Owners of 1/10 and 1/12 scale cars, boats, aircraft and small robots need a strong, fast steering servo where a full-height one will not fit. We want a low-profile digital servo that turns its output to the angle set by the receiver's pulse and holds it there. We sell online, so buyers fit it themselves, push it by hand and run it into its end stops. Stripped gears and wrongly reassembled servos are the returns we fear, so a worn gear must be replaceable at a bench. This is a premium product: strength, speed and feel come before price. We expect 10,000 a year.

It must fit what owners already have. The body lies in an opening of 41.3 × 20.7 mm between mounting posts that are screwed on afterwards and leave the lead its way out. Four rubber grommets with 4.5 mm necks sit on a 49 × 10 mm pattern. The output axis is on the centre line, 13.3 mm inward from one pair of grommets. Arms have the 25-tooth, 5.9 mm spline and an M3 screw. The receiver takes a three-pin plug of 2.54 mm pitch, plus in the middle.

| Need | Target or limit |
|---|---|
| Supply | 4.8 to 8.4 V |
| Stall torque at 8.4 V | 1.37 N m |
| Lasting torque | 0.46 N m |
| Speed at 8.4 V, no load | 706°/s (60° in 0.085 s) |
| Working travel | at least 80° either way |
| End stops | survive stall torque |
| Side load | pull of a 20 mm arm at stall |
| Lost motion at the output | at most 1° |
| Height, shaft included | at most 34 mm |
| Length over the mounting ears | at most 60 mm |
| Mass | at most 55 g |
| Lead | at least 150 mm |
| Surroundings | −10 to 60 °C, dry |
| Gear change | hand tools, no soldering |

# The design

Heights (Z) are from the underside; X runs from the middle of the case, away from the lead.

## What the arm does to the inside

At stall, a 20 mm arm pulls with 1.37 / 0.020 = 68.5 N. With the pull taken at Z 32.5, near the tip of the shaft, this load sizes the output bearings. The end stop must take the full 1.37 N m as well.

The motor must be small, strong and quick to reverse. I choose a bought coreless motor, 15 mm across with a 12 mm can: 25,500 rpm and 10.5 mN m at 8.4 V. Its 2.5 ohm winding draws 3.4 A directly and about 3.2 A behind the bridge, which leaves 10.5 × 3.2 / 3.4 = 9.9 mN m. With 90% efficiency in each of four stages, the ratio must be 1.37 / (0.0099 × 0.9⁴) = 211.

## Fitting 211:1 under a low roof

| Choice | Alternative | Why it loses |
|---|---|---|
| Motor upright under the gears | Lying flat | Its 15 mm diameter replaces a 12 mm can: 3 mm more height, and a crown gear to turn the drive |
| Four spur stages | Three | One loss fewer cuts the ratio to 190, but with 2.82:1 at the output the other two still need 8.2:1 each: 82 teeth of module 0.3 are 25 mm across, in a 20.2 mm case |
| Output bearings on both sides of the wheel | Only the two above it | Only 2.5 mm apart, the upper would take 68.5 × 8.25 / 2.5 = 226 N from the arm alone, above its 218 N static rating |
| Gear 2 held at both ends | Hung from the roof | 0.03 mm of play in a 1.4 mm journal becomes about 0.16 mm at its wheel, more than the 0.06 mm of backlash |

The stages are 10:50, 12:44, 11:45 and 11:31, on three axes in line: X −11.2, −0.7 and 7.7. The motor stands at X 8.3. Its can ends at Z 13.2, the gears fill Z 14 to 23, and the spline ends at Z 33.

Gear 2's axis is only 0.6 mm from the motor's, so its shaft cannot reach the deck. A hood on the deck carries its lower bush above the motor pinion, and wheel 2 is a hat that turns round the hood.

## Teeth that survive a stall

Root stress is roughly force / (face × module × 0.3).

| Wheel | Module, face | Force | Root stress |
|---|---|---|---|
| 1 | 0.3, 0.91 mm | 6 N | 73 MPa |
| 2 | 0.3, 1.0 mm | 22 N | 245 MPa |
| 3 | 0.3, 1.9 mm | 80 N | 470 MPa |
| Output | 0.5, 3.5 mm | 177 N | 340 MPa |

Titanium grade 2 yields near 275 MPa. It suits the fast first wheel, where low inertia helps; wheel 2, at 245 MPa, would leave it no room for shock. Wheels 2 and 3 are case-hardened steel; the output is hardened stainless.

A hob cannot cut a pinion close beside a larger wheel. Each compound gear is therefore a wheel pressed onto the turned-down teeth of its pinion.

Gears 1 and 3 run on a hardened 2 mm pin. At stall its lower end takes about 110 N, 4.65 mm below the output mesh: 110 × 4.65 / 0.785 = 650 MPa, which it bears, as steel of 60 HRC has a strength above 2,000 MPa.

## Holding the output shaft

Three 6 × 10 × 2.5 bearings carry the shaft: two, one on the other, in the top case, and one in the output gear's hub on a post of the deck, 8.55 mm below the middle of the pair. With the tooth force of 177 / cos 20° = 188 N, and the pair sharing evenly:

- upper pair: (68.5 × 15.55 + 188 × 1.7) / 8.55 = about 162 N, or 81 N each
- lower: (68.5 × 7 + 188 × 6.85) / 8.55 = about 207 N

The end stop asks for the pair: it pushes back with 1.37 / 0.006 = 228 N. If an arm is forced into it, a single upper bearing, on a shaft 2.5 mm shorter, would take up to (68.5 × 13.05 + 228 × 4.75) / 7.3 = 271 N against its 218 N. The pair takes up to (68.5 × 15.55 + 228 × 4.75) / 8.55 = 251 N, or 126 N each. The lower of the two stays within 218 N as long as the upper takes at least (251 × 8.55 − 218 × 7.3) / 9.8 = 57 N.

A lug on the output wheel meets nylon shoulders over 1.75 × 2.0 = 3.5 mm², about 6 mm from the axis: 1.37 / 0.006 / 3.5 = 65 MPa.

The potentiometer's nose is centred in the bearing post. Its slit D shaft springs into an off-centre slot in the output gear, so there is no play between them and it enters one way only. That guards against wrong reassembly.

## Keeping the gear centres true

The slow stages have 0.03 mm of backlash. Bringing the axes together by d removes 0.73d, so they bind at 0.04 mm. Each gear axis but the motor's is held within 0.025 mm in its half of the case; the motor drives a fast stage, which has 0.06 mm of backlash. The seats of these axes are cut in one set-up in each half, and a spigot with 0.04 mm of play a side joins the halves.

## Pieces and processes at 10,000 a year

| Piece | Material | Process and what it asks |
|---|---|---|
| Top case | PA6-GF30 | Injection moulded with draft; mouth and three seats then milled together |
| Middle case | Aluminium 6061-T6 | Milled from bar, anodised; a casting would need the same bores milled again |
| Bottom cover | PA6-GF30 | Injection moulded; no undercuts |
| Output gear | Stainless 420 | Metal injection moulded with spline, lug and slot; wheel hobbed, hardened, bearing fits ground |
| Wheel 1 | Titanium grade 2 | Stamped, broached, hobbed |
| Wheels 2, 3 | 16MnCr5 | Turned, broached, hobbed, case-hardened |
| Pinions 1, 2, 3 | 16MnCr5 | Turned, hobbed, case-hardened; pinion 2's journals ground |
| Motor pinion | Brass C360 | Turned, hobbed |
| Three bushes | Brass C360 | Turned, knurled, reamed |
| Strain relief | TPE | Moulded, with a slide for the wires |
| Control board | FR4 | Four layers, reflowed |
| Label | PET | Die-cut |

Bought: motor, potentiometer, bearings, pin, screws and the lead with its plug.

## Heat and wires

At 0.46 N m the motor draws about 1.1 A and sheds 1.1² × 2.5 = 3 W. An aluminium middle case surrounds most of the can and carries that heat outside; nylon would hold it in.

The board lies beside the motor, below the potentiometer. The inner wires lie in loops, so it can be soldered beside the case and lifted out later. Case and cover squeeze the strain relief from 3.6 to 3.1 mm to grip the 180 mm lead.

## Building it and opening it again

1. Press wheels onto pinions, the motor pinion onto its shaft, and bearings and bushes into their seats. Push a sizing ball through the hood's bush, whose bore the press fit narrows.
2. Screw the potentiometer under the deck. Slide gear 1 under the hood and drop in the pin.
3. Fit the motor from below, then gear 2, the output gear at mid-travel, gear 3 and the top case.
4. Turn it over, solder the board, seat it with the strain relief, and close the cover with four screws.

Those four screws also release the top case. Gears 2 and 3 and the output gear then lift out. Gear 1 also needs the motor unscrewed and lowered, with its wires still attached.

## Verdict against the brief

| Target | Verdict |
|---|---|
| 4.8 to 8.4 V | To be tested at the low end; torque and speed fall with voltage |
| 1.37 N m stall | To be tested; reached only at 90% a stage, with no reserve, and at 3.2 A through a plug rated for 3 A, whose maker must confirm that it bears this until the controller cuts the drive back; if the gears lose more, a stronger motor is needed |
| 0.46 N m lasting | To be tested for heat at 60 °C, against the winding's limit, which the motor's maker must give |
| 706°/s | To be tested; needs 24,900 of the motor's 25,500 rpm, so friction must stay low: above 10.5 × 600 / 25,500 = 0.25 mN m at the motor, a faster one has to be chosen |
| 80° either way | Met: 90° in use, stops at 95° |
| Stops at stall | To be tested: the upper two bearings take 251 / 2 = 126 N each against 218 N if an arm is forced into the stop, but how evenly they share the load is still to be measured; also 65 MPa on hot nylon, whose strength at 60 °C must be obtained; if it is lower, the shoulders need more area |
| Pushed by hand, run into the stops | Not shown: the rotor's inertia adds a peak on teeth and stops, to be worked out before release |
| Side load | To be tested for a pull up to Z 32.5: if the upper two bearings share evenly, 81 N on each and 207 N on the lower one, against 218 N, but 222 N on the lower one if the topmost carries nothing; a link above Z 33.9 would overload the lower bearing even with even sharing. The lower bearing must therefore become one with a higher static rating, yet to be found |
| Lost motion 1° | To be tested; the teeth give 0.22 + 0.09 + 0.05 + 0.01 = 0.37°, the pivots add to it. Gear 3's 0.03 mm of play on its pin alone gives 0.03 × (1 + 2.75 / 6.75) / 7.75 rad = 0.31°; the others must still be summed, and the bores made closer if the total passes 1° |
| Height 34 mm | Met: 33 mm |
| Length 60 mm | Met: 53.8 mm |
| Opening, grommets, axis, arm, plug | Met; the body is 40.8 × 20.2 mm for 41.3 × 20.7 mm, the 4.5 mm holes lie on 49 × 10 mm, the axis 24.5 − 11.2 = 13.3 mm inward; 25-tooth 5.9 mm spline with M3; 2.54 mm plug, red in the middle |
| Mass 55 g | Met: estimated at 46 to 49 g |
| Lead 150 mm | Met: 180 mm |
| −10 to 60 °C, dry | To be tested, with cold grease |
| Gear change | Missed for the motor pinion, which is pressed on its shaft; met for the other gears, if spares come with their wheel or bearing pressed on. Before release the motor's two wires must be made to plug into the board, by a connector that bears the 3.2 A of a stall, so that a spare motor can bring its pinion with it; its type and place have yet to be worked out, as only 2.2 mm is free between the board and the cover's floor |
| Premium cost | Not costed |

The model does not yet have the connector for the motor's wires.

Some weak spots stay open. The lower bearing has only 5% in hand, and would take (68.5 × 8.25 + 188 × 5.6) / 7.3 = 222 N if the topmost bearing carried nothing. Wheel 3 carries the highest root stress of the wheels, and its press fit adds an estimated 290 MPa at the roots, still to be tested; the sum, 760 MPa, must be set against the hardened steel's fatigue strength. The case has no seals, so water gets in. The case screws form their threads in nylon, which wears if the servo is opened often; how many gear changes they last must be tested, and metal inserts added if too few.

design.py (build123d, millimetres) builds the pieces and their assembly, and ends with product, the parts list, where each made piece names the folder of its shop programs. Its other words: bodies: what moves as one, the first standing still; joins: how the copies of a body hold; joints: a tree, each at 0 in the pose drawn; stops: copies that meet at the end of a range; couples: gears, screws, belts and cables; cables: drawn only; order: each copy with the way it comes from, and how far; show: about six seconds of the product at work; stands: false if it is held, hung or bolted down; mounted: what a wall, door or bench holds; yearly: how many are made in a year; spec: the ratings, loads, sizes and flows of such a product; drives: what moves each axis; tolerances: datums, sizes and fits that matter, by piece. Part 1 of 2:

FILE: design.py
"""Low-profile digital servo: coreless motor, four spur stages, 1.37 N m at 8.4 V.

The case's frame: Z along the output shaft from the underside of the bottom cover,
X along the case from its middle, away from the lead.
"""
import math
from collections import namedtuple
from functools import cache

from build123d import *


# Case
CASE_L, CASE_W, CASE_H, CASE_R = 40.8, 20.2, 26.1, 2.4
COVER_TOP, MIDDLE_TOP, ROOF_TOP = 2.0, 14.0, 25.0
CASE_DRAFT, EDGE_R = 2, 0.3
CORE_DRAFT, INSIDE_R = 0.6, 0.3
FIT = 0.05  # play a side at the cover's lips
SLOPE_X, SLOPE_ANGLE = 14.3, 31
SCREW_X, SCREW_Y, SCREW_CLEAR, SCREW_PILOT = 17.9, 7.6, 2.2, 1.6
SCREW_SPOTS = [(i * SCREW_X, j * SCREW_Y) for i in (-1, 1) for j in (-1, 1)]

# Ears: the standard hobby servo mount, four holes for rubber grommets on 49 x 10
EAR_L, EAR_R, EAR_Z, EAR_T, EAR_ROOT_R = 53.8, 2.0, 16.8, 2.4, 0.6
MOUNT_L, MOUNT_W, MOUNT_D, MOUNT_SLOT = 49, 10, 4.5, 3.0
EAR_EDGE_R, SLOT_LIP_R = 0.2, 0.25
RIB_L, RIB_W, RIB_H, RIB_ROOT_R = 49.6, 1.4, 1.1, 0.4

# Top face
OUTPUT_X = -11.2
RING_D, RING_EDGE_R, NOTCHES, NOTCH_D, NOTCH_CIRCLE = 15.9, 0.1, 6, 2.6, 15.6
STEPS = [(17.7, 15.2, 13.2, 1.8, 25.4), (RING_D, 13.2, 12.2, 1.0, 25.85)]  # head diameter, width, far end, corner, top
STEP_BLEND, STEP_EDGE_R = 3.0, 0.2
PAD_TOP = STEPS[-1][-1]
BOSS_D, BOSS_TOP, SHAFT_HOLE_D = 12.4, 28.9, 6.2
GROOVES, GROOVE_PITCH, GROOVE_W, GROOVE_DEPTH, GROOVE_END, GROOVE_CIRCLE = 6, 2.0, 1.0, 0.5, 3.4, 18.6
LABEL_X, LABEL_L, LABEL_W, LABEL_R, LABEL_T, LABEL_GAP = 7.8, 6.6, 10.7, 0.6, 0.25, 0.15

# Gear train: 20 degree involutes, 211:1 in all; the thinning of each tooth gives the backlash
Gear = namedtuple("Gear", "module teeth shift outside thinning")
PRESSURE_ANGLE, FAST_THINNING, SLOW_THINNING = 20, 0.03, 0.015
MOTOR_PINION, WHEEL_1 = Gear(0.3, 10, 0.4, 3.8, FAST_THINNING), Gear(0.3, 50, -0.4, 15.3, FAST_THINNING)
PINION_1, WHEEL_2 = Gear(0.3, 12, 0.5, 4.4, FAST_THINNING), Gear(0.3, 44, -0.5, 13.5, FAST_THINNING)
PINION_2, WHEEL_3 = Gear(0.3, 11, 0.5, 4.1, SLOW_THINNING), Gear(0.3, 45, -0.5, 13.8, SLOW_THINNING)
PINION_3, OUTPUT_WHEEL = Gear(0.5, 11, 0.4, 6.9, SLOW_THINNING), Gear(0.5, 31, -0.4, 16.0, SLOW_THINNING)


def root_d(gear):
    return gear.module * (gear.teeth - 2.5 + 2 * gear.shift)


def centres(pinion, wheel):
    return pinion.module * (pinion.teeth + wheel.teeth) / 2


MIDDLE_X = OUTPUT_X + centres(PINION_3, OUTPUT_WHEEL)
FAR_X = MIDDLE_X + centres(PINION_2, WHEEL_3)
MOTOR_X = MIDDLE_X + centres(MOTOR_PINION, WHEEL_1)

# Compound gears: each wheel is pressed on its pinion's shortened teeth, the stub, up to their shoulder
# The stub is turned in one holding with the bore or journal, and the wheel is hobbed on an arbor in its socket
# Pinions 1 and 3 run greased on the middle pin; their bores are too small to grind and stay as reamed
PIN_D, GEAR_BORE, STUB_PRESS, STUB_LEAD, BORE_LEAD = 2.0, 2.03, 0.03, 0.15, 0.1
HARD_PRESS, SOCKET_RELIEF_R = 0.02, 0.2  # wheel 3's socket is case-hardened, so it is less tight and its corners are relieved
PINION_1_Z, PINION_1_L, WHEEL_1_Z, WHEEL_1_T, STUB_1_D = 14.05, 2.8, 14.3, 0.91, 3.9
WHEEL_2_Z, WHEEL_2_T, WHEEL_2_H, HAT_D, HAT_BORE, HAT_DEPTH = 15.55, 1.0, 4.85, 9.0, 7.5, 3.25
PINION_2_Z, PINION_2_L, STUB_2_D = 18.7, 4.2, 3.6
JOURNAL_D, JOURNAL_L = 1.98, 1.4  # pinion 2 is cut on its own shaft, whose ground ends run in two bushes
PINION_3_Z, PINION_3_L, WHEEL_3_Z, WHEEL_3_T, STUB_3_D = 16.9, 6.0, 20.8, 1.9, 5.9
STUB_1_L = WHEEL_1_Z + WHEEL_1_T - PINION_1_Z
STUB_2_L = WHEEL_2_Z + WHEEL_2_H - PINION_2_Z
STUB_3_L = PINION_3_Z + PINION_3_L - WHEEL_3_Z
MOTOR_PINION_Z, MOTOR_PINION_L, MOTOR_PINION_BORE = 14.1, 1.5, 1.45
PIN_L, PIN_LEAD, PIN_TOP, PIN_PLAY = 13.8, 0.2, 24.45, 0.25  # DIN 5402 needle roller, which is never over length
BUSH_D, BUSH_L, BUSH_BORE, BUSH_PRESS, BUSH_LEAD, BUSH_PROUD = 3.6, 1.45, 2.01, 0.04, 0.25, 0.1
UPPER_BUSH_Z, HOOD_BUSH_Z = 23.0, 17.15  # they leave the gears 0.2 of end play
HOOD_PRESS = 0.02  # the hood's anodised aluminium gives less than the top case's nylon, so its bush is less tight
BUSH_SEAT_D, HOOD_SEAT_D = BUSH_D - BUSH_PRESS, BUSH_D - HOOD_PRESS
CENTRES_ZONE = 0.025  # the circle in which each gear axis lies

# Output gear; the spline is the 25-tooth hobby servo standard, with an M3 thread
SPLINE_TEETH, SPLINE_D, SPLINE_ROOT_D, SPLINE_Z, SPLINE_TOP = 25, 5.9, 5.3, 28.2, 33.0
SPLINE_TIP_D, SPLINE_CHAMFER = 5.0, 0.9
THREAD_D, THREAD_L, TAP_DRILL_D, TAP_DRILL_L, THREAD_MOUTH_D = 3, 5, 2.5, 6.5, 3.4
OUTPUT_Z, OUTPUT_T, COLLAR_D = 16.9, 3.5, 6.8
HUB_Z, HUB_D, RELIEF_D, RELIEF_H = 15.7, 12.0, 8.8, 0.2  # the hub takes the lower bearing, which reaches up inside the teeth
LUG_W, LUG_R, LUG_TOP, TRAVEL = 2.4, 6.85, 22.7, 95  # the end stop
SLOT_L, SLOT_H, SLOT_PRESS = 5.4, 1.8, 0.05  # off centre, so that the potentiometer's D shaft enters one way only
Bearing = namedtuple("Bearing", "bore outside width ring")
BEARING = Bearing(6, 10, 2.5, 0.55)  # all three are MR106, static rating 218 N
UPPER_BEARING_Z, END_PLAY, SEAT_LEAD = 23.0, 0.15, 0.3
UPPER_BEARINGS_TOP = UPPER_BEARING_Z + 2 * BEARING.width  # two, one on the other: an arm forced into the stop would overload one
UPPER_SEAT_D, LOWER_SEAT_D = BEARING.outside - 0.05, BEARING.outside - 0.01  # press fits

# Inside of the top case
MOUTH_L, MOUTH_W, MOUTH_TOP = 39.2, 18.2, 15.4
ROOM_L, ROOM_W, ROOM_R, CORNER_FILLET, ROOF_T, POST_R = 38.2, 17.6, 0.6, 1.1, 1.1, 1.8
GEAR_ROOM_D, GEAR_ROOM_TOP = 16.5, 20.7
PAD_ROOM_X, PAD_ROOM_W, PAD_ROOM_TOP = (-4.2, 11.2), 11.0, 24.5
BEARING_BOSS_D, BUSH_BOSS_D, SPINE_W, SHOULDER_X, SHOULDER_Y, SHOULDER_R = 12.0, 5.6, 1.0, -6.4, 4.6, 5.1
PILOT_TOPS = {-1: 23.4, 1: 20.8}  # by the end of the case

# Gear deck: the closed top of the middle case, whose raised ends are the spigot for the top case
DECK_Z, DECK_TOP, SPIGOT_FIT, POST_GAP = 13.2, 15.2, 0.04, 0.3
POST_FOOT_D, POST_BORE, POST_TOP = 7.0, 4.03, 18.1
POST_D = BEARING.bore - 0.01  # anodising brings it up to the bearing's bore
HOOD_D, HOOD_ROOM_D, HOOD_ROOM_TOP, REGISTER_D, REGISTER_TOP = 7.0, 4.5, 15.9, 5.03, 14.1
HOOD_TOP = HOOD_BUSH_Z + BUSH_L - BUSH_PROUD
CHANNEL_W = WHEEL_1.outside + 0.5  # wheel 1 slides in along it, under the hood and the post
PIN_HOLE_D, PIN_PILOT_D, PIN_PILOT_Z, PIN_BOSS_D = 2.02, 1.8, 10.0, 3.8
PIN_HOLE_Z = PIN_TOP - PIN_L + PIN_LEAD - (PIN_D - PIN_PILOT_D) / 2  # the pin's chamfer stands on this step
UNIT_SCREW_CLEAR, UNIT_SCREW_BORE = 1.8, 3.5

# Bought units
VOLTS, MOTOR_OHMS, STALL_TORQUE = 8.4, 2.5, 1.37
MOTOR_D, MOTOR_L, MOTOR_NOSE_D, MOTOR_NOSE_H, MOTOR_SHAFT_D, MOTOR_SCREW_Y = 15, 12, 5, 0.7, 1.5, 5.5
UNIT_SCREW_D, UNIT_SCREW_PITCH, UNIT_SCREW_L, MOTOR_THREAD_L = 1.6, 0.35, 3, 2.8  # for motor and potentiometer
MOTOR_KEY_X, MOTOR_KEY_W, MOTOR_KEY_Z, MOTOR_KEY_H = -8.3, 5.85, 1.6, 1.8  # the terminal block of its rear cap
MOTOR_TAG_Y, MOTOR_TAG_Z, MOTOR_TAG_X = 1.6, 1.9, -9.2
POT_D, POT_H, POT_NOSE_D, POT_NOSE_H, POT_SCREW_Y, POT_LUG_W, POT_LUG_T = 9.5, 4.4, 4, 2.5, 6.5, 3.4, 1.0
POT_SHAFT_D, POT_FLAT, POT_SHAFT_TOP, POT_SLIT_W, POT_SLIT_L = 3, 2.2, 20.0, 0.5, 3.0
POT_TAG_X, POT_TAG_H, POT_TAG_YS = 3.0, 1.4, (3.0, 1.5, 0)
CASE_SCREW_D, CASE_SCREW_L, CASE_SCREW_HEAD_D, CASE_SCREW_HEAD_H = 2, 18, 3.4, 0.6
MOTOR_SCREW_SPOTS = [(MOTOR_X, j * MOTOR_SCREW_Y) for j in (-1, 1)]
POT_SCREW_SPOTS = [(OUTPUT_X, j * POT_SCREW_Y) for j in (-1, 1)]

# Inside of the middle case
BAY_X, BAY_W, BAY_R, SEAT_D, SEAT_WALL = (-19.0, 6.0), 16.8, 1.7, 15.1, 1.2
CORNER_R, FAR_BAY_X, FAR_BAY_W = 2.1, (12.0, 19.0), 9.6
LEDGE_X, LEDGE_W = (-15.4, -1.2), 18.2
WIRE_WAY_W, WIRE_WAY_TOP = 6.0, 3.6

# Bottom cover
STEP_X, STEP_Y, STEP_H, STEP_R, COVER_DRAFT = 15.6, 5.3, 1.2, 1.8, 1
FLOOR_T, COVER_WALL, LIP_T, LIP_H = 0.9, 1.7, 0.85, 1.05

# Control board
BOARD_Z, BOARD_T, BOARD_X, BOARD_W, BOARD_R, BOARD_NOSE_W = 3.1, 1.0, (-17.8, -1.4), 17.9, 1.6, 10.0
LEDGE_Z = BOARD_Z + BOARD_T
LEAD_PAD_X, LEAD_PAD_PITCH, MOTOR_PAD_X = -15.3, 2.0, -2.9
SENSOR_HOLE_X, SENSOR_HOLE_YS, SENSOR_HOLE_D = -2.8, (-7.0, -5.5, -4.0), 0.7  # for stripped cores of 0.3

# The inner wires lie in loops, long enough to solder the board beside the case and to lift it out again
MOTOR_WIRE_D, MOTOR_LOOP_X, MOTOR_LOOP_Z, MOTOR_LOOP_R = 0.9, -6.4, 1.5, 2.8
SENSOR_WIRE_D, SENSOR_LOOP_X, SENSOR_LOOP_Z, SENSOR_BEND_R = 0.6, -12.8, 7.8, 2.0

# Strain relief and lead
LEAD_Z, WIRE_D, WIRE_PITCH = 4.8, 1.25, 1.25
NECK_W, NECK_H, NECK_X = 7.0, 3.6, (-21.0, -18.9)
FLANGE_W, FLANGE_H, FLANGE_T = 9.0, 4.8, 0.9
NOSE_X, NOSE_ROOT, NOSE_TIP, NOSE_EDGE_R = -26.5, (6.6, 3.6), (5.2, 3.0), 0.3
KEEPER_W, KEEPER_T = 8.6, 0.9  # the flange inside the case
NOTCH_H = 3.1  # case and cover squeeze the neck to this, and so grip the lead
PLUG_L, PLUG_W, PLUG_T, PLUG_PITCH = 14, 7.9, 2.7, 2.54  # JR servo plug

BELOW = (Align.CENTER, Align.CENTER, Align.MAX)
ABOVE = (Align.CENTER, Align.CENTER, Align.MIN)
FLIP = Rot(180, 0, 0)


def level(z):
    return Plane.XY.offset(z)


def top_edges(builder):
    return builder.edges().group_by(Axis.Z)[-1]


def edges_at(builder, z):
    return builder.edges().filter_by(Plane.XY).filter_by_position(Axis.Z, z - 0.01, z + 0.01)


def span(xs, width, radius):
    """A rounded rectangle from one X to another, centred across the case."""
    return Pos(sum(xs) / 2, 0) * RectangleRounded(xs[1] - xs[0], width, radius, mode=Mode.PRIVATE)


def corner_blocks(x, y, radius, ends=(-1, 1)):
    """All that lies beyond x and y toward the case's corners, rounded at the inner corner."""
    with BuildSketch(mode=Mode.PRIVATE) as blocks:
        with Locations([(i * (x + CASE_W / 4), j * (y + CASE_W / 4)) for i in ends for j in (-1, 1)]):
            RectangleRounded(CASE_W / 2, CASE_W / 2, radius)
    return blocks.sketch


def room_outline(length, width, gap=0.0):
    """A rectangle that keeps a gap to the top case's four screw posts."""
    with BuildSketch(mode=Mode.PRIVATE) as outline:
        Rectangle(length, width)
        add(corner_blocks(SCREW_X - POST_R - gap, SCREW_Y - POST_R - gap, POST_R + gap), mode=Mode.SUBTRACT)
        fillet([v for v in outline.vertices() if abs(v.X) > length / 2 - 0.01 or abs(v.Y) > width / 2 - 0.01], CORNER_FILLET)
    return outline.sketch


def flank(gear, radius):
    """Half the angle, in radians, that a tooth spans at a radius."""
    involute = lambda a: math.tan(a) - a
    pressure, pitch_r = math.radians(PRESSURE_ANGLE), gear.module * gear.teeth / 2
    thick = gear.module * (math.pi / 2 + 2 * gear.shift * math.tan(pressure)) - gear.thinning
    return thick / 2 / pitch_r + involute(pressure) - involute(math.acos(min(pitch_r * math.cos(pressure) / radius, 1)))


def teeth(gear, outside=None, inside=None):
    """The outline of a gear with round roots, a tooth on +X; the involute starts at the foot."""
    pressure, pitch_r, pitch = math.radians(PRESSURE_ANGLE), gear.module * gear.teeth / 2, 2 * math.pi / gear.teeth
    tip, root = (outside or gear.outside) / 2, (inside or root_d(gear)) / 2
    roll = pitch_r * math.sin(pressure) - gear.module * (1 - gear.shift) / math.sin(pressure)
    foot = math.hypot(pitch_r * math.cos(pressure), max(roll, 0))
    polar = lambda r, a: Vector(r * math.cos(a), r * math.sin(a))
    side = lambda k, hand: [polar(r, k * pitch + hand * flank(gear, r)) for r in (foot, (2 * foot + tip) / 3, tip)]
    edges = []
    for k in range(gear.teeth):
        rising, falling = side(k, -1), side(k, 1)
        arcs = (rising, (rising[-1], polar(tip, k * pitch), falling[-1]), falling, (falling[0], polar(root, (k + 0.5) * pitch), side(k + 1, -1)[0]))
        edges += [Edge.make_three_point_arc(*arc) for arc in arcs]
    return Face(Wire(edges))


def socket(pinion, stub_d, press=STUB_PRESS):
    """The toothed hole of a wheel: tight on the tips of the stub, clear of its roots."""
    return teeth(pinion._replace(thinning=0), stub_d - press, socket_pilot(pinion))


def hard_socket(pinion, stub_d):
    """A socket with a round relief in both corners of each slot."""
    tip = (stub_d - HARD_PRESS) / 2
    corner = math.degrees(flank(pinion._replace(thinning=0), tip))
    with BuildSketch(mode=Mode.PRIVATE) as outline:
        add(socket(pinion, stub_d, HARD_PRESS))
        for start in (-corner, corner):
            with PolarLocations(tip, pinion.teeth, start):
                Circle(SOCKET_RELIEF_R)
    return outline.face()


def socket_pilot(pinion):
    return math.ceil(root_d(pinion) * 10 + 1) / 10


def keyhole(head_d, width, end, corner):
    with BuildSketch(mode=Mode.PRIVATE) as outline:
        with Locations((OUTPUT_X, 0)):
            Circle(head_d / 2)
            Rectangle(end - OUTPUT_X, width, align=(Align.MIN, Align.CENTER))
        fillet(outline.vertices().group_by(Axis.X)[-1], corner)
        fillet([v for v in outline.vertices() if abs(abs(v.Y) - width / 2) < 0.01 and v.X < 0], STEP_BLEND)
    return outline.sketch


def slope(inset=0.0):
    """The plane of the sloped end, or one that far inside it."""
    tilt = math.radians(SLOPE_ANGLE)
    return Plane((SLOPE_X, 0, ROOF_TOP), z_dir=(math.sin(tilt), 0, math.cos(tilt))).offset(-inset)


@cache
def top_case_skin():
    ear_top = EAR_Z + EAR_T
    with BuildPart() as skin:
        # Gear housing with its sloped end
        with BuildSketch(level(EAR_Z)):
            RectangleRounded(CASE_L, CASE_W, CASE_R)
        extrude(amount=ROOF_TOP - EAR_Z, taper=CASE_DRAFT)
        split(bisect_by=slope(), keep=Keep.BOTTOM)
        fillet([e for e in skin.edges() if e.bounding_box().min.Z > ear_top and abs(e.center().X - SLOPE_X) > 0.01], EDGE_R)
        # Ears with their slotted holes, top edges rounded; their rib and the fillets at their roots
        with BuildPart() as ears:
            with BuildSketch(level(EAR_Z)):
                RectangleRounded(EAR_L, CASE_W, EAR_R)
            extrude(amount=EAR_T, taper=CASE_DRAFT)
            with BuildSketch(level(EAR_Z)):
                with GridLocations(MOUNT_L, MOUNT_W, 2, 2):
                    Circle(MOUNT_D / 2)
                with GridLocations(EAR_L, MOUNT_W, 2, 2):
                    Rectangle(EAR_L - MOUNT_L, MOUNT_SLOT)
            extrude(amount=EAR_T, mode=Mode.SUBTRACT)
            upright = ears.edges().filter_by_position(Axis.Z, EAR_Z + 0.1, ear_top - 0.1)
            fillet([e for e in upright if abs(abs(abs(e.center().Y) - MOUNT_W / 2) - MOUNT_SLOT / 2) < 0.01], SLOT_LIP_R)
            fillet(top_edges(ears), EAR_EDGE_R)
            with BuildSketch(level(ear_top)):
                SlotOverall(RIB_L, RIB_W)
            extrude(amount=RIB_H, taper=2 * CASE_DRAFT)
            fillet(top_edges(ears), EDGE_R)
            fillet([e for e in edges_at(ears, ear_top) if abs(e.center().Y) < RIB_W and abs(e.center().X) < RIB_L / 2 + 0.01], RIB_ROOT_R)
            with BuildSketch(level(EAR_Z)):
                RectangleRounded(CASE_L, CASE_W, CASE_R)
            extrude(amount=EAR_T, taper=CASE_DRAFT)
        add(ear_roots())
        # Skirt below the ears
        with BuildSketch(level(EAR_Z)):
            RectangleRounded(CASE_L, CASE_W, CASE_R)
        extrude(amount=MIDDLE_TOP - EAR_Z)
        # Two keyhole steps, the notched ring and the shaft boss
        for *outline, top in STEPS:
            with BuildSketch(level(top)):
                add(keyhole(*outline))
            extrude(amount=ROOF_TOP - 2 * EDGE_R - top)
            fillet(top_edges(skin), STEP_EDGE_R)
        with BuildPart() as ring:
            with Locations((OUTPUT_X, 0, CASE_H)):
                Cylinder(RING_D / 2, CASE_H - ROOF_TOP, align=BELOW)
                with PolarLocations(NOTCH_CIRCLE / 2, NOTCHES, 90):
                    Hole(NOTCH_D / 2, CASE_H - PAD_TOP)
            fillet(top_edges(ring), RING_EDGE_R)
        with Locations((OUTPUT_X, 0, CASE_H)):
            Cone(BOSS_D / 2, BOSS_D / 2 - (BOSS_TOP - CASE_H) * math.tan(math.radians(CASE_DRAFT)), BOSS_TOP - CASE_H, align=ABOVE)
        fillet(top_edges(skin), STEP_EDGE_R)
        # Grooves that start on a circle round the shaft, and the label's recess
        with BuildSketch(level(PAD_TOP)):
            for k in range(GROOVES):
                y = (k - (GROOVES - 1) / 2) * GROOVE_PITCH
                start = OUTPUT_X + math.sqrt((GROOVE_CIRCLE / 2) ** 2 - y ** 2) - GROOVE_W / 2
                with Locations(((start + GROOVE_END) / 2, y)):
                    SlotOverall(GROOVE_END - start, GROOVE_W)
        extrude(amount=-GROOVE_DEPTH, mode=Mode.SUBTRACT)
        with BuildSketch(level(PAD_TOP)):
            with Locations((LABEL_X, 0)):
                RectangleRounded(LABEL_L + 2 * LABEL_GAP, LABEL_W + 2 * LABEL_GAP, LABEL_R + LABEL_GAP)
        extrude(amount=-LABEL_T, mode=Mode.SUBTRACT)
    return skin.part


def ear_roots():
    """The fillet between housing and ears, as far as the ears' flat tops reach."""
    ear_top, lean = EAR_Z + EAR_T, EAR_T * math.tan(math.radians(CASE_DRAFT))
    with BuildPart(mode=Mode.PRIVATE) as roots:
        with BuildSketch(level(EAR_Z)):
            RectangleRounded(CASE_L, CASE_W, CASE_R)
        extrude(amount=EAR_T + 2 * EAR_ROOT_R, taper=CASE_DRAFT)
        with Locations((0, 0, ear_top)):
            Box(EAR_L, 2 * CASE_W, EAR_T / 2, align=BELOW)
        fillet([e for e in edges_at(roots, ear_top) if abs(e.center().Y) < CASE_W / 2 and abs(e.center().X) < CASE_L / 2], EAR_ROOT_R)
        with Locations((0, 0, ear_top)):
            Box(CASE_L + 4 * EAR_ROOT_R, CASE_W - 2 * (lean + EAR_EDGE_R), EAR_ROOT_R + 0.1, align=ABOVE, mode=Mode.INTERSECT)
    return roots.part


def top_case_room(stock=0.0):
    """What the core forms inside the top case; stock is left in the three seats."""
    ceiling = ROOF_TOP - ROOF_T
    boss_z = UPPER_BUSH_Z + BUSH_PROUD
    seat_top, seat_r = UPPER_BEARINGS_TOP, UPPER_SEAT_D / 2 - stock
    with BuildPart(mode=Mode.PRIVATE) as room:
        # Gear room between the four screw posts, which stand on the middle case
        with BuildSketch(level(MIDDLE_TOP)):
            add(room_outline(ROOM_L, ROOM_W))
        extrude(amount=ceiling - MIDDLE_TOP)
        draft(room.faces().sort_by(Axis.Z)[1:-1], level(MIDDLE_TOP), CORE_DRAFT)
        split(bisect_by=slope(ROOF_T), keep=Keep.BOTTOM)
        fillet([e for e in room.edges() if e.bounding_box().min.Z > MIDDLE_TOP + 1], INSIDE_R)
        with BuildSketch(level(MIDDLE_TOP)):
            with Locations((OUTPUT_X, 0)):
                Circle(GEAR_ROOM_D / 2)
        extrude(amount=GEAR_ROOM_TOP - MIDDLE_TOP, taper=CORE_DRAFT)
        with BuildSketch(level(ceiling)):
            add(span(PAD_ROOM_X, PAD_ROOM_W, ROOM_R))
        extrude(amount=PAD_ROOM_TOP - ceiling)
        fillet(top_edges(room), INSIDE_R)
        # Bosses of bearing and bushes on a spine
        with BuildSketch(level(boss_z)):
            with Locations((OUTPUT_X, 0)):
                Circle(BEARING_BOSS_D / 2)
                Rectangle(FAR_X - OUTPUT_X, SPINE_W, align=(Align.MIN, Align.CENTER))
            with Locations((MIDDLE_X, 0), (FAR_X, 0)):
                Circle(BUSH_BOSS_D / 2)
        extrude(amount=PAD_ROOM_TOP - boss_z, mode=Mode.SUBTRACT)
        # Two shoulders, on which the flanks of the output's lug lie flat; the bearing passes between them
        with BuildSketch(level(GEAR_ROOM_TOP)):
            with Locations((OUTPUT_X, 0)):
                Rectangle(SHOULDER_X - OUTPUT_X, CASE_W, align=(Align.MIN, Align.CENTER))
                Rectangle(CASE_W, 2 * SHOULDER_Y, mode=Mode.SUBTRACT)
                Circle(SHOULDER_R, mode=Mode.SUBTRACT)
                for end in (-TRAVEL, TRAVEL):
                    Rectangle(CASE_W, LUG_W, rotation=end, align=(Align.MAX, Align.CENTER), mode=Mode.SUBTRACT)
        extrude(amount=ceiling - GEAR_ROOM_TOP, mode=Mode.SUBTRACT)
        # Bearing seat with a ledge for the outer ring, and the shaft hole
        with Locations((OUTPUT_X, 0, boss_z)):
            Cone(SHOULDER_R, seat_r, SEAT_LEAD * (SHOULDER_R - seat_r) / (SHOULDER_R - UPPER_SEAT_D / 2), align=ABOVE)
            Cylinder(seat_r, seat_top - stock - boss_z, align=ABOVE)
            Cylinder(BEARING.outside / 2 - BEARING.ring, seat_top + END_PLAY - boss_z, align=ABOVE)
            Cylinder(SHAFT_HOLE_D / 2, BOSS_TOP - boss_z, align=ABOVE)
        # Seats of the bushes, and room for the shafts' ends
        with Locations((MIDDLE_X, 0, boss_z), (FAR_X, 0, boss_z)):
            Cylinder(BUSH_SEAT_D / 2 - stock, BUSH_L - BUSH_PROUD - stock, align=ABOVE)
            Cylinder(PIN_D / 2 + 2 * FIT, PIN_TOP + PIN_PLAY - boss_z, align=ABOVE)
        # Pilots for the thread-forming screws
        for x, y in SCREW_SPOTS:
            depth = PILOT_TOPS[math.copysign(1, x)] - MIDDLE_TOP
            with Locations((x, y, MIDDLE_TOP)):
                Cone(SCREW_PILOT / 2 + FIT, SCREW_PILOT / 2 + FIT - depth * math.tan(math.radians(CORE_DRAFT)), depth, align=ABOVE)
                Cone(SCREW_CLEAR / 2, SCREW_PILOT / 2, SEAT_LEAD, align=ABOVE)
    return room.part


def make_top_case():
    with BuildPart() as case:
        add(top_case_skin())
        add(top_case_room(), mode=Mode.SUBTRACT)
        # Mouth for the middle case's spigot
        with BuildSketch(level(MIDDLE_TOP)):
            add(room_outline(MOUTH_L, MOUTH_W))
        extrude(amount=MOUTH_TOP - MIDDLE_TOP, mode=Mode.SUBTRACT)
    return case.part


def bay_outline():
    """The room for sensor and board, between the corner posts, the motor's seat and the middle pin's boss."""
    with BuildSketch(mode=Mode.PRIVATE) as bay:
        with Locations((sum(BAY_X) / 2, 0)):
            Rectangle(BAY_X[1] - BAY_X[0], BAY_W)
        with Locations([Pos(x, y) * Rot(0, 0, 180) for x, y in SCREW_SPOTS if x < 0]):
            Circle(CORNER_R, mode=Mode.SUBTRACT)
        with Locations((MOTOR_X, 0)):
            Circle(SEAT_D / 2 + SEAT_WALL, mode=Mode.SUBTRACT)
        with Locations((MIDDLE_X, 0)):
            Circle(PIN_BOSS_D / 2, mode=Mode.SUBTRACT)
        fillet(bay.vertices(), BAY_R)
    return bay.sketch


def spigot_outline():
    return room_outline(MOUTH_L - 2 * SPIGOT_FIT, MOUTH_W - 2 * SPIGOT_FIT, POST_GAP)


def make_middle_case():
    with BuildPart() as case:
        with BuildSketch(level(COVER_TOP)):
            RectangleRounded(CASE_L, CASE_W, CASE_R)
        extrude(amount=MIDDLE_TOP - COVER_TOP)
        with Locations([(x, y, MIDDLE_TOP) for x, y in SCREW_SPOTS]):
            Hole(SCREW_CLEAR / 2)
        # Spigot for the top case, the lower bearing's post, and the hood that carries gear 2 over the motor's pinion
        with BuildSketch(level(MIDDLE_TOP)):
            add(spigot_outline())
        extrude(amount=DECK_TOP - MIDDLE_TOP)
        chamfer(top_edges(case), SEAT_LEAD)
        with Locations((OUTPUT_X, 0, DECK_TOP)):
            Cylinder(POST_FOOT_D / 2, HUB_Z - DECK_TOP, align=ABOVE)
            Cylinder(POST_D / 2, POST_TOP - DECK_TOP, align=ABOVE)
        chamfer(top_edges(case), SEAT_LEAD)
        with Locations((FAR_X, 0, DECK_TOP)):
            Cylinder(HOOD_D / 2, HOOD_TOP - DECK_TOP, align=ABOVE)
        # Channel for wheel 1, level with the joint face; it opens the hood's window
        with Locations((MIDDLE_X, 0, MIDDLE_TOP)):
            Box(CHANNEL_W, CASE_W, HUB_Z - MIDDLE_TOP, align=ABOVE, mode=Mode.SUBTRACT)
        # The three gear axes: pilot of the potentiometer, hole of the middle pin and seat of the bush
        with Locations((OUTPUT_X, 0, POST_TOP)):
            Hole(POST_BORE / 2, POST_TOP - DECK_Z)
        with Locations((MIDDLE_X, 0, MIDDLE_TOP)):
            CounterSinkHole(PIN_HOLE_D / 2, PIN_HOLE_D / 2 + BORE_LEAD, MIDDLE_TOP - PIN_HOLE_Z, 90)
            Cylinder(PIN_PILOT_D / 2, MIDDLE_TOP - PIN_PILOT_Z, align=BELOW, mode=Mode.SUBTRACT)
        with Locations((FAR_X, 0, HOOD_TOP)):
            CounterBoreHole(SCREW_CLEAR / 2, HOOD_SEAT_D / 2, HOOD_TOP - HOOD_BUSH_Z, HOOD_TOP - HOOD_ROOM_TOP)
        # Holes for the screws of motor and potentiometer
        with Locations([(x, y, DECK_TOP) for x, y in MOTOR_SCREW_SPOTS]):
            CounterBoreHole(UNIT_SCREW_CLEAR / 2, UNIT_SCREW_BORE / 2, DECK_TOP - MIDDLE_TOP, DECK_TOP - DECK_Z)
        with Locations([(x, y, DECK_TOP) for x, y in POT_SCREW_SPOTS]):
            Hole(UNIT_SCREW_D / 2, DECK_TOP - DECK_Z)
        # From below: both bays, the motor's seat, which takes its heat, the register of its nose and its pinion's room
        with BuildSketch(level(COVER_TOP)):
            add(bay_outline())
            add(span(FAR_BAY_X, FAR_BAY_W, BAY_R))
        extrude(amount=DECK_Z - COVER_TOP, mode=Mode.SUBTRACT)
        with Locations((MOTOR_X, 0, COVER_TOP)):
            Cone(SEAT_D / 2 + SEAT_LEAD, SEAT_D / 2, SEAT_LEAD, align=ABOVE, mode=Mode.SUBTRACT)
            for d, top in ((SEAT_D, DECK_Z), (REGISTER_D, REGISTER_TOP), (HOOD_ROOM_D, HOOD_ROOM_TOP)):
                Cylinder(d / 2, top - COVER_TOP, align=ABOVE, mode=Mode.SUBTRACT)
        # Ledges for the board, the way that keys the motor's terminal block, and the notch for the strain relief
        with BuildSketch(level(COVER_TOP)):
            add(span(LEDGE_X, LEDGE_W, BAY_R))
        extrude(amount=LEDGE_Z - COVER_TOP, mode=Mode.SUBTRACT)
        with Locations((0, 0, WIRE_WAY_TOP)):
            Box(WIRE_WAY_W, WIRE_WAY_W, WIRE_WAY_TOP, align=BELOW, mode=Mode.SUBTRACT)
        with Locations((-CASE_L / 2, 0, LEAD_Z + NOTCH_H / 2)):
            Box(NECK_W, NECK_W, MIDDLE_TOP, align=BELOW, mode=Mode.SUBTRACT)
    return case.part


def cover_skin():
    with BuildPart(mode=Mode.PRIVATE) as skin:
        with BuildSketch(level(COVER_TOP)):
            RectangleRounded(CASE_L, CASE_W, CASE_R)
        extrude(amount=-COVER_TOP, taper=COVER_DRAFT)
        # Corner steps for the screw heads
        with BuildSketch():
            add(corner_blocks(STEP_X, STEP_Y, STEP_R))
        extrude(amount=STEP_H, mode=Mode.SUBTRACT)
        fillet(skin.edges().group_by(Axis.Z)[0], STEP_EDGE_R)
    return skin.part


def make_bottom_cover():
    with BuildPart() as cover:
        add(cover_skin())
        with BuildSketch(level(FLOOR_T)):
            RectangleRounded(CASE_L - 2 * COVER_WALL, CASE_W - 2 * COVER_WALL, ROOM_R)
            add(corner_blocks(STEP_X - FLOOR_T, STEP_Y - FLOOR_T, STEP_R + FLOOR_T), mode=Mode.SUBTRACT)
        extrude(amount=COVER_TOP - FLOOR_T, mode=Mode.SUBTRACT)
        fillet(edges_at(cover, FLOOR_T), INSIDE_R)
        with Locations([(x, y, COVER_TOP) for x, y in SCREW_SPOTS]):
            Hole(SCREW_CLEAR / 2)
        # Two lips that locate the cover and hold the board on its ledges
        with BuildSketch(level(FLOOR_T)):
            with Locations([(sum(LEDGE_X) / 2, j * (LEDGE_W / 2 - FIT - LIP_T / 2)) for j in (-1, 1)]):
                Rectangle(LEDGE_X[1] - LEDGE_X[0] - 2 * BAY_R, LIP_T)
        extrude(amount=COVER_TOP + LIP_H - FLOOR_T)
        # A lip in the far bay, and the tab that closes the notch under the strain relief
        with BuildSketch(level(FLOOR_T)):
            with Locations((FAR_BAY_X[1] - FIT - LIP_T / 2, 0)):
                Rectangle(LIP_T, FAR_BAY_W - 2 * BAY_R)
        extrude(amount=COVER_TOP + LIP_H - FLOOR_T)
        with BuildSketch(level(COVER_TOP)):
            with Locations((-CASE_L / 2, 0)):
                Rectangle(CASE_L / 2 + BAY_X[0], NECK_W - 2 * FIT, align=(Align.MIN, Align.CENTER))
        extrude(amount=LEAD_Z - NOTCH_H / 2 - COVER_TOP)
    return cover.part


def turned(profile):
    """A solid turned about Z from points (diameter, z)."""
    with BuildPart(mode=Mode.PRIVATE) as blank:
        with BuildSketch(Plane.XZ):
            with BuildLine():
                Polyline([(d / 2, z) for d, z in profile], close=True)
            make_face()
        revolve(axis=Axis.Z)
    return blank.part


def bore_profile(d, length, lead=BORE_LEAD):
    """A through bore with both mouths chamfered, from the top down."""
    return [(d + 2 * lead, length), (d, length - lead), (d, lead), (d + 2 * lead, 0)]


def stub_pinion(gear, length, stub_d, stub_l):
    """A pinion whose teeth are turned down to a stub at its top end."""
    with BuildPart() as pinion:
        extrude(teeth(gear), amount=length, dir=(0, 0, 1))
        over = gear.outside + 1
        add(turned([(over, 0), (over, length - stub_l), (stub_d, length - stub_l), (stub_d, length - STUB_LEAD),
                    (stub_d - 2 * STUB_LEAD, length), *bore_profile(GEAR_BORE, length)]), mode=Mode.INTERSECT)
    return pinion.part


def flat_wheel(gear, thickness, hole):
    with BuildPart() as wheel:
        with BuildSketch():
            add(teeth(gear))
            add(hole, mode=Mode.SUBTRACT)
        extrude(amount=thickness)
    return wheel.part


def make_pinion_1():
    return stub_pinion(PINION_1, PINION_1_L, STUB_1_D, STUB_1_L)


def arbor_profile(stock=0.0):
    """The outside of pinion 2 as (diameter, z): journal, teeth, stub, journal; stock is left a side on the journals."""
    journal, lead, stub, outside = JOURNAL_D + 2 * stock, PIN_LEAD + stock, STUB_2_D, PINION_2.outside
    end, length = JOURNAL_L + PINION_2_L, PINION_2_L + 2 * JOURNAL_L
    return [(journal - 2 * lead, 0), (journal, lead), (journal, JOURNAL_L), (outside, JOURNAL_L), (outside, end - STUB_2_L), (stub, end - STUB_2_L),
            (stub, end - STUB_LEAD), (stub - 2 * STUB_LEAD, end), (journal, end), (journal, length - lead), (journal - 2 * lead, length)]


def make_pinion_2():
    length = PINION_2_L + 2 * JOURNAL_L
    with BuildPart() as pinion:
        add(turned([(0, 0), *arbor_profile(), (0, length)]))
        extrude(teeth(PINION_2, PINION_2.outside + 0.05), amount=length, dir=(0, 0, 1), mode=Mode.INTERSECT)
    return pinion.part


def make_pinion_3():
    return stub_pinion(PINION_3, PINION_3_L, STUB_3_D, STUB_3_L)


def make_wheel_1():
    return flat_wheel(WHEEL_1, WHEEL_1_T, socket(PINION_1, STUB_1_D))


def make_wheel_2():
    with BuildPart() as wheel:
        extrude(teeth(WHEEL_2), amount=WHEEL_2_T, dir=(0, 0, 1))
        # The hat stands over the hood
        Cylinder(HAT_D / 2, WHEEL_2_H, align=ABOVE)
        chamfer(top_edges(wheel), SEAT_LEAD)
        Cylinder(HAT_BORE / 2, HAT_DEPTH, align=ABOVE, mode=Mode.SUBTRACT)
        extrude(socket(PINION_2, STUB_2_D), amount=WHEEL_2_H, dir=(0, 0, 1), mode=Mode.SUBTRACT)
    return wheel.part


def make_wheel_3():
    return flat_wheel(WHEEL_3, WHEEL_3_T, hard_socket(PINION_3, STUB_3_D))


def make_motor_pinion():
    with BuildPart() as pinion:
        extrude(teeth(MOTOR_PINION), amount=MOTOR_PINION_L, dir=(0, 0, 1))
        # The front ends of the teeth are chamfered to slide into wheel 1
        over = MOTOR_PINION.outside + 2 * STUB_LEAD
        add(turned([(over, 0), (over, MOTOR_PINION_L - 2 * STUB_LEAD), (MOTOR_PINION.outside - 2 * STUB_LEAD, MOTOR_PINION_L),
                    *bore_profile(MOTOR_PINION_BORE, MOTOR_PINION_L)]), mode=Mode.INTERSECT)
    return pinion.part


def spline_outline():
    """The spline's section, with right-angled gaps."""
    depth = (SPLINE_D - SPLINE_ROOT_D) / 2 + FIT / 2
    with BuildSketch(mode=Mode.PRIVATE) as outline:
        Circle(SPLINE_D / 2)
        with PolarLocations(SPLINE_ROOT_D / 2, SPLINE_TEETH):
            Polygon((0, 0), (depth, -depth), (depth, depth), align=None, mode=Mode.SUBTRACT)
    return outline.sketch


def sensor_slot(stock=0.0):
    """One flank bears on the flat of the potentiometer's shaft, the other on its round back."""
    return Pos(0, (POT_FLAT - POT_SHAFT_D) / 2) * SlotOverall(SLOT_L - 2 * stock, POT_FLAT - SLOT_PRESS - 2 * stock, mode=Mode.PRIVATE)


def output_blank(stock=0.0):
    """The output gear without teeth and thread, at its height in the case; stock is left a side on journal, bearing seat and slot."""
    wheel_top, collar_top, nest_top = OUTPUT_Z + OUTPUT_T, UPPER_BEARING_Z - END_PLAY, HUB_Z + BEARING.width
    seat_d, journal_d = LOWER_SEAT_D - 2 * stock, BEARING.bore + 2 * stock
    with BuildPart(mode=Mode.PRIVATE) as blank:
        # Seat of the lower bearing, relieved for its inner ring; hub, wheel, collar and journal
        add(turned([(0, nest_top + RELIEF_H), (RELIEF_D, nest_top + RELIEF_H), (RELIEF_D, nest_top - stock), (seat_d, nest_top - stock),
                    (seat_d, HUB_Z + SEAT_LEAD + 2 * stock), (LOWER_SEAT_D + SEAT_LEAD, HUB_Z), (HUB_D, HUB_Z), (HUB_D, OUTPUT_Z),
                    (OUTPUT_WHEEL.outside, OUTPUT_Z), (OUTPUT_WHEEL.outside, wheel_top), (COLLAR_D, wheel_top), (COLLAR_D, collar_top + stock),
                    (journal_d, collar_top + stock), (journal_d, SPLINE_Z - SEAT_LEAD), (SPLINE_D, SPLINE_Z), (0, SPLINE_Z)]))
        with BuildPart():
            with BuildSketch(level(SPLINE_Z)):
                add(spline_outline())
            extrude(amount=SPLINE_TOP - SPLINE_Z)
            tip_slope = (SPLINE_D - SPLINE_TIP_D) / 2 / SPLINE_CHAMFER
            with Locations((0, 0, SPLINE_Z)):
                Cone(SPLINE_TIP_D / 2 + tip_slope * (SPLINE_TOP - SPLINE_Z), SPLINE_TIP_D / 2, SPLINE_TOP - SPLINE_Z, align=ABOVE, mode=Mode.INTERSECT)
        # Stop lug, inside the roots of the teeth
        with BuildSketch(level(wheel_top)):
            Circle(LUG_R)
            Rectangle(2 * LUG_R, LUG_W, align=(Align.MAX, Align.CENTER), mode=Mode.INTERSECT)
        extrude(amount=LUG_TOP - wheel_top)
        with BuildSketch(level(nest_top + RELIEF_H)):
            add(sensor_slot(stock))
        extrude(amount=SLOT_H, mode=Mode.SUBTRACT)
    return blank.part


def make_output_gear():
    with BuildPart() as gear:
        add(output_blank())
        # Tooth gaps of the wheel
        with BuildSketch(level(OUTPUT_Z)):
            Circle(OUTPUT_WHEEL.outside)
            add(teeth(OUTPUT_WHEEL, OUTPUT_WHEEL.outside + 0.1), mode=Mode.SUBTRACT)
        extrude(amount=OUTPUT_T, mode=Mode.SUBTRACT)
        # M3 thread for the arm's screw
        with Locations((0, 0, SPLINE_TOP)):
            CounterSinkHole(THREAD_D / 2, THREAD_MOUTH_D / 2, THREAD_L, 90)
            Hole(TAP_DRILL_D / 2, TAP_DRILL_L)
        with Locations((0, 0, SPLINE_TOP - TAP_DRILL_L)):
            Cone(0, TAP_DRILL_D / 2, 0.3 * TAP_DRILL_D, align=BELOW, mode=Mode.SUBTRACT)
    return gear.part


def make_pin_bush():
    """Its outside is knurled to hold in its seat."""
    with BuildPart() as bush:
        add(turned([(BUSH_D - BUSH_LEAD, 0), (BUSH_D, BUSH_LEAD), (BUSH_D, BUSH_L - BUSH_LEAD), (BUSH_D - BUSH_LEAD, BUSH_L),
                    *bore_profile(BUSH_BORE, BUSH_L, 2 * BORE_LEAD)]))
    return bush.part


def wire_channel(length):
    """The three cores side by side, through the strain relief from its inner end."""
    with BuildPart(mode=Mode.PRIVATE) as channel:
        with BuildSketch(Plane.YZ.offset(NECK_X[1] + KEEPER_T)):
            SlotOverall(2 * WIRE_PITCH + WIRE_D, WIRE_D)
        extrude(amount=-length)
    return channel.part


def make_strain_relief():
    root_x = NECK_X[0] - FLANGE_T
    with BuildPart() as relief:
        # Tapered nose
        for x, size in ((root_x, NOSE_ROOT), (NOSE_X, NOSE_TIP)):
            with BuildSketch(Plane.YZ.offset(x)):
                RectangleRounded(*size, 2 * NOSE_EDGE_R)
        loft()
        fillet(relief.edges().group_by(Axis.X)[0], NOSE_EDGE_R)
        # Outer flange, the neck in the case's notch, and the flange behind the wall
        with BuildPart() as flange:
            with BuildSketch(Plane.YZ.offset(root_x)):
                Rectangle(FLANGE_W, FLANGE_H)
            extrude(amount=FLANGE_T)
            fillet(flange.edges(), NOSE_EDGE_R)
        with BuildSketch(Plane.YZ.offset(NECK_X[0])):
            Rectangle(NECK_W, NECK_H)
        extrude(amount=NECK_X[1] - NECK_X[0])
        with BuildSketch(Plane.YZ.offset(NECK_X[1])):
            RectangleRounded(KEEPER_W, NECK_H, NOSE_EDGE_R)
        extrude(amount=KEEPER_T)
        add(wire_channel(NECK_X[1] + KEEPER_T - NOSE_X), mode=Mode.SUBTRACT)
    return relief.part


def make_top_label():
    with BuildPart() as label:
        with BuildSketch():
            RectangleRounded(LABEL_L, LABEL_W, LABEL_R)
        extrude(amount=LABEL_T)
    return label.part


def board_outline():
    with BuildSketch(mode=Mode.PRIVATE) as outline:
        add(span((LEDGE_X[0] + LEDGE_X[1] - BOARD_X[1], BOARD_X[1]), BOARD_W, BOARD_R))
        add(span(BOARD_X, BOARD_NOSE_W, BOARD_R / 2))
        fillet([v for v in outline.vertices() if abs(abs(v.Y) - BOARD_NOSE_W / 2) < 0.01 and v.X > BOARD_X[0] + BOARD_R], BOARD_R / 2)
    return outline.sketch


def make_control_board():
    with BuildPart() as board:
        with BuildSketch():
            add(board_outline())
            with Locations([(SENSOR_HOLE_X, y) for y in SENSOR_HOLE_YS]):
                Circle(SENSOR_HOLE_D / 2, mode=Mode.SUBTRACT)
        extrude(amount=BOARD_T)
    return board.part


def make_motor():
    """Can, front boss, and the rear cap's terminal block with its solder tags; the front face is at z = 0."""
    with BuildPart() as motor:
        Cylinder(MOTOR_D / 2, MOTOR_L, align=BELOW)
        fillet(motor.edges().filter_by(GeomType.CIRCLE), 0.4)
        Cylinder(MOTOR_NOSE_D / 2, MOTOR_NOSE_H, align=ABOVE)
        chamfer(top_edges(motor), 0.2)
        with Locations((0, 0, MOTOR_NOSE_H)):
            Hole(MOTOR_SHAFT_D / 2 + 0.02, MOTOR_L)
        with Locations([(0, j * MOTOR_SCREW_Y, 0) for j in (-1, 1)]):
            Hole(UNIT_SCREW_D / 2, MOTOR_THREAD_L)
        with BuildPart() as block:
            with Locations((MOTOR_KEY_X, 0, MOTOR_KEY_Z - DECK_Z)):
                Box(MOTOR_KEY_W / 2, MOTOR_KEY_W, MOTOR_KEY_H, align=(Align.MIN, Align.CENTER, Align.MIN))
            chamfer(top_edges(block).filter_by(Axis.X), SEAT_LEAD)
        with Locations([(MOTOR_TAG_X, j * MOTOR_TAG_Y, MOTOR_TAG_Z - DECK_Z) for j in (-1, 1)]):
            Box(1.6, 1.2, 0.3, align=(Align.MIN, Align.CENTER, Align.CENTER))
    return motor.part


def make_motor_rotor():
    with BuildPart() as rotor:
        with Locations((0, 0, MOTOR_PINION_Z + MOTOR_PINION_L - DECK_Z)):
            Cylinder(MOTOR_SHAFT_D / 2, MOTOR_L + MOTOR_NOSE_H + 0.6, align=BELOW)
        chamfer(top_edges(rotor), 0.15)
    return rotor.part


def make_potentiometer():
    """Body, nose, two screw lugs and three solder tags; the face on the deck is at z = 0."""
    with BuildPart() as pot:
        Cylinder(POT_D / 2, POT_H, align=BELOW)
        Cylinder(POT_NOSE_D / 2, POT_NOSE_H, align=ABOVE)
        chamfer(top_edges(pot), SEAT_LEAD)
        with BuildSketch():
            SlotCenterToCenter(2 * POT_SCREW_Y, POT_LUG_W, rotation=90)
            with GridLocations(0, 2 * POT_SCREW_Y, 1, 2):
                Circle(UNIT_SCREW_CLEAR / 2, mode=Mode.SUBTRACT)
        extrude(amount=-POT_LUG_T)
        with Locations([(POT_TAG_X, y, -POT_H) for y in POT_TAG_YS]):
            Box(0.3, 0.9, POT_TAG_H, align=BELOW)
        with Locations((0, 0, POT_NOSE_H)):
            Hole(POT_SHAFT_D / 2 + 0.03, POT_NOSE_H + POT_H - 0.8)
    return pot.part

def make_potentiometer_shaft():
    """Its D end is slit, and springs against both flanks of the output gear's slot."""
    flat_z, top = HUB_Z + BEARING.width - DECK_Z, POT_SHAFT_TOP - DECK_Z
    with BuildPart() as shaft:
        with Locations((0, 0, 0.85 - POT_H)):
            Cylinder(POT_SHAFT_D / 2, top + POT_H - 0.85, align=ABOVE)
        with Locations((0, POT_FLAT - POT_SHAFT_D / 2, flat_z)):
            Box(POT_SHAFT_D, POT_SHAFT_D, top, align=(Align.CENTER, Align.MIN, Align.MIN), mode=Mode.SUBTRACT)
        chamfer(top_edges(shaft), SEAT_LEAD)
        with Locations((0, (POT_FLAT - POT_SHAFT_D) / 2, top)):
            Box(2 * POT_SHAFT_D, POT_SLIT_W, POT_SLIT_L, align=BELOW, mode=Mode.SUBTRACT)
    return shaft.part


def make_inner_ring(bearing):
    with BuildPart() as ring:
        Cylinder(bearing.bore / 2 + bearing.ring, bearing.width, align=ABOVE)
        with Locations((0, 0, bearing.width / 2)):
            Cylinder(bearing.outside / 2 - bearing.ring - 0.03, bearing.width / 2)
            Hole(bearing.bore / 2)
        chamfer(ring.edges().filter_by(GeomType.CIRCLE).sort_by(SortBy.RADIUS)[:2], 0.1)
    return ring.part


def make_outer_ring(bearing):
    with BuildPart() as ring:
        Cylinder(bearing.outside / 2, bearing.width, align=ABOVE)
        chamfer(ring.edges().filter_by(GeomType.CIRCLE), 0.1)
        Hole(bearing.outside / 2 - bearing.ring)
    return ring.part


def make_middle_pin():
    with BuildPart() as pin:
        Cylinder(PIN_D / 2, PIN_L, align=ABOVE)
        chamfer(pin.edges().filter_by(GeomType.CIRCLE), PIN_LEAD)
    return pin.part


def make_screw(d, length, head_d, head_h):
    """A cross-recessed pan head screw; it bears at z = 0."""
    with BuildPart() as screw:
        Cylinder(head_d / 2, head_h, align=ABOVE)
        fillet(top_edges(screw), head_h / 2)
        Cylinder(d / 2, length, align=BELOW)
        chamfer(screw.edges().group_by(Axis.Z)[0], d / 8)
        with BuildSketch(level(head_h)):
            Rectangle(d, d / 4)
            Rectangle(d / 4, d)
        extrude(amount=-0.8 * head_h, mode=Mode.SUBTRACT)
    return screw.part


def make_plug():
    """Three-socket housing; the lead enters at x = 0."""
    with BuildPart() as plug:
        Box(PLUG_L, PLUG_W, PLUG_T, align=(Align.MIN, Align.CENTER, Align.CENTER))
        chamfer(plug.edges().filter_by(Axis.X).group_by(Axis.Z)[-1], 0.6)  # keys it in the receiver
        with Locations([(0, k * PLUG_PITCH, 0) for k in (-1, 0, 1)]):
            with Locations((PLUG_L, 0, 0)):
                Box(12, 0.9, 0.9, mode=Mode.SUBTRACT)  # sockets for 0.64 square pins
            Box(2, 1.8, 1.8, mode=Mode.SUBTRACT)
            with Locations((0.6 * PLUG_L, 0, PLUG_T / 2)):
                Box(3, 1.4, 0.8, mode=Mode.SUBTRACT)  # latch windows
    return plug.part


def meshing(turn, gear, mate, toward):
    """How far the mate is turned, in degrees, if it lies in the direction toward from a gear that is turned by turn."""
    phase = (toward - turn) * gear.teeth / 360
    return (toward + 180 - (0.5 - phase % 1) * 360 / mate.teeth) % (360 / mate.teeth)


TURN_3 = meshing(0, OUTPUT_WHEEL, PINION_3, 0)
TURN_2 = meshing(TURN_3, WHEEL_3, PINION_2, 0)
TURN_1 = meshing(TURN_2, WHEEL_2, PINION_1, 180)
TURN_MOTOR = meshing(TURN_1, WHEEL_1, MOTOR_PINION, 0)

POSE = Location(Plane((13, 0, EAR_L / 2), x_dir=(0, 0, -1), z_dir=(-1, 0, 0)))


def at(x, y, z, turn=0):
    return POSE * Pos(x, y, z) * Rot(0, 0, turn)


def point(x, y, z):
    return [round(v, 3) for v in at(x, y, z).position]


def way(x, y, z):
    return [-z, -y, -x]


UP, DOWN = way(0, 0, 1), way(0, 0, -1)  # toward the spline, toward the bottom cover

# The lead is 180 long
LEAN, LEAN_L, ARCH_Z, ARCH_R, FOOT_R, PLUG_X = 0.7, 6, 64, 31, 18, 93


def lead_core(k):
    y, rise_x, floor = k * WIRE_PITCH, point(0, 0, LEAD_Z - LEAN)[0], PLUG_T / 2
    fall_x, up = rise_x + 2 * ARCH_R, [0, 0, 1]
    stations = [(point(LEAD_PAD_X + WIRE_D / 2, k * LEAD_PAD_PITCH, LEDGE_Z + WIRE_D / 2), up), (point(NECK_X[1] + KEEPER_T, y, LEAD_Z), up),
                (point(NOSE_X, y, LEAD_Z), up), (point(NOSE_X - LEAN_L, y, LEAD_Z - LEAN), up), ([rise_x, -y, ARCH_Z], up),
                ([rise_x + ARCH_R, -y, ARCH_Z + ARCH_R], [1, 0, 0]), ([fall_x, -y, ARCH_Z], [0, 0, -1]), ([fall_x, -y, floor + FOOT_R], [0, 0, -1]),
                ([fall_x + FOOT_R, -y, floor], [1, 0, 0]), ([PLUG_X + 1, -k * PLUG_PITCH, floor], [1, 0, 0])]
    return [["case", *station] for station in stations]


def motor_wire(side):
    """From the motor's tag, once round a loop under the board, to its pad."""
    y, r, z = side * MOTOR_TAG_Y, MOTOR_LOOP_R, MOTOR_LOOP_Z
    pad_z = BOARD_Z - MOTOR_WIRE_D / 2
    stations = [((MOTOR_X + MOTOR_TAG_X, y, MOTOR_TAG_Z), (-1, 0, 0)), ((MOTOR_LOOP_X, y, z), (-1, 0, 0)), ((MOTOR_LOOP_X - r, y + side * r, z), (0, side, 0)),
                ((MOTOR_LOOP_X, y + 2 * side * r, z), (1, 0, 0)), ((MOTOR_PAD_X, y + side * r, (z + pad_z) / 2), (0, -side, 0.3)),
                ((MOTOR_PAD_X, y + side * MOTOR_WIRE_D / 2, pad_z), (0, -side, 0))]
    return [["case", point(*place), way(*heading)] for place, heading in stations]


def sensor_wire(tag_y, hole_y):
    """From the potentiometer's tag, round a loop under its body, and down to its hole in the board."""
    r, z = (tag_y - hole_y) / 2, SENSOR_LOOP_Z
    stations = [((OUTPUT_X + POT_TAG_X, tag_y, z), (-1, 0, 0)), ((SENSOR_LOOP_X, tag_y, z), (-1, 0, 0)), ((SENSOR_LOOP_X - r, tag_y - r, z), (0, -1, 0)),
                ((SENSOR_LOOP_X, hole_y, z), (1, 0, 0)), ((SENSOR_HOLE_X - SENSOR_BEND_R, hole_y, z), (1, 0, 0)),
                ((SENSOR_HOLE_X, hole_y, z - SENSOR_BEND_R), (0, 0, -1)), ((SENSOR_HOLE_X, hole_y, LEDGE_Z), (0, 0, -1))]
    return [["case", point(*place), way(*heading)] for place, heading in stations]
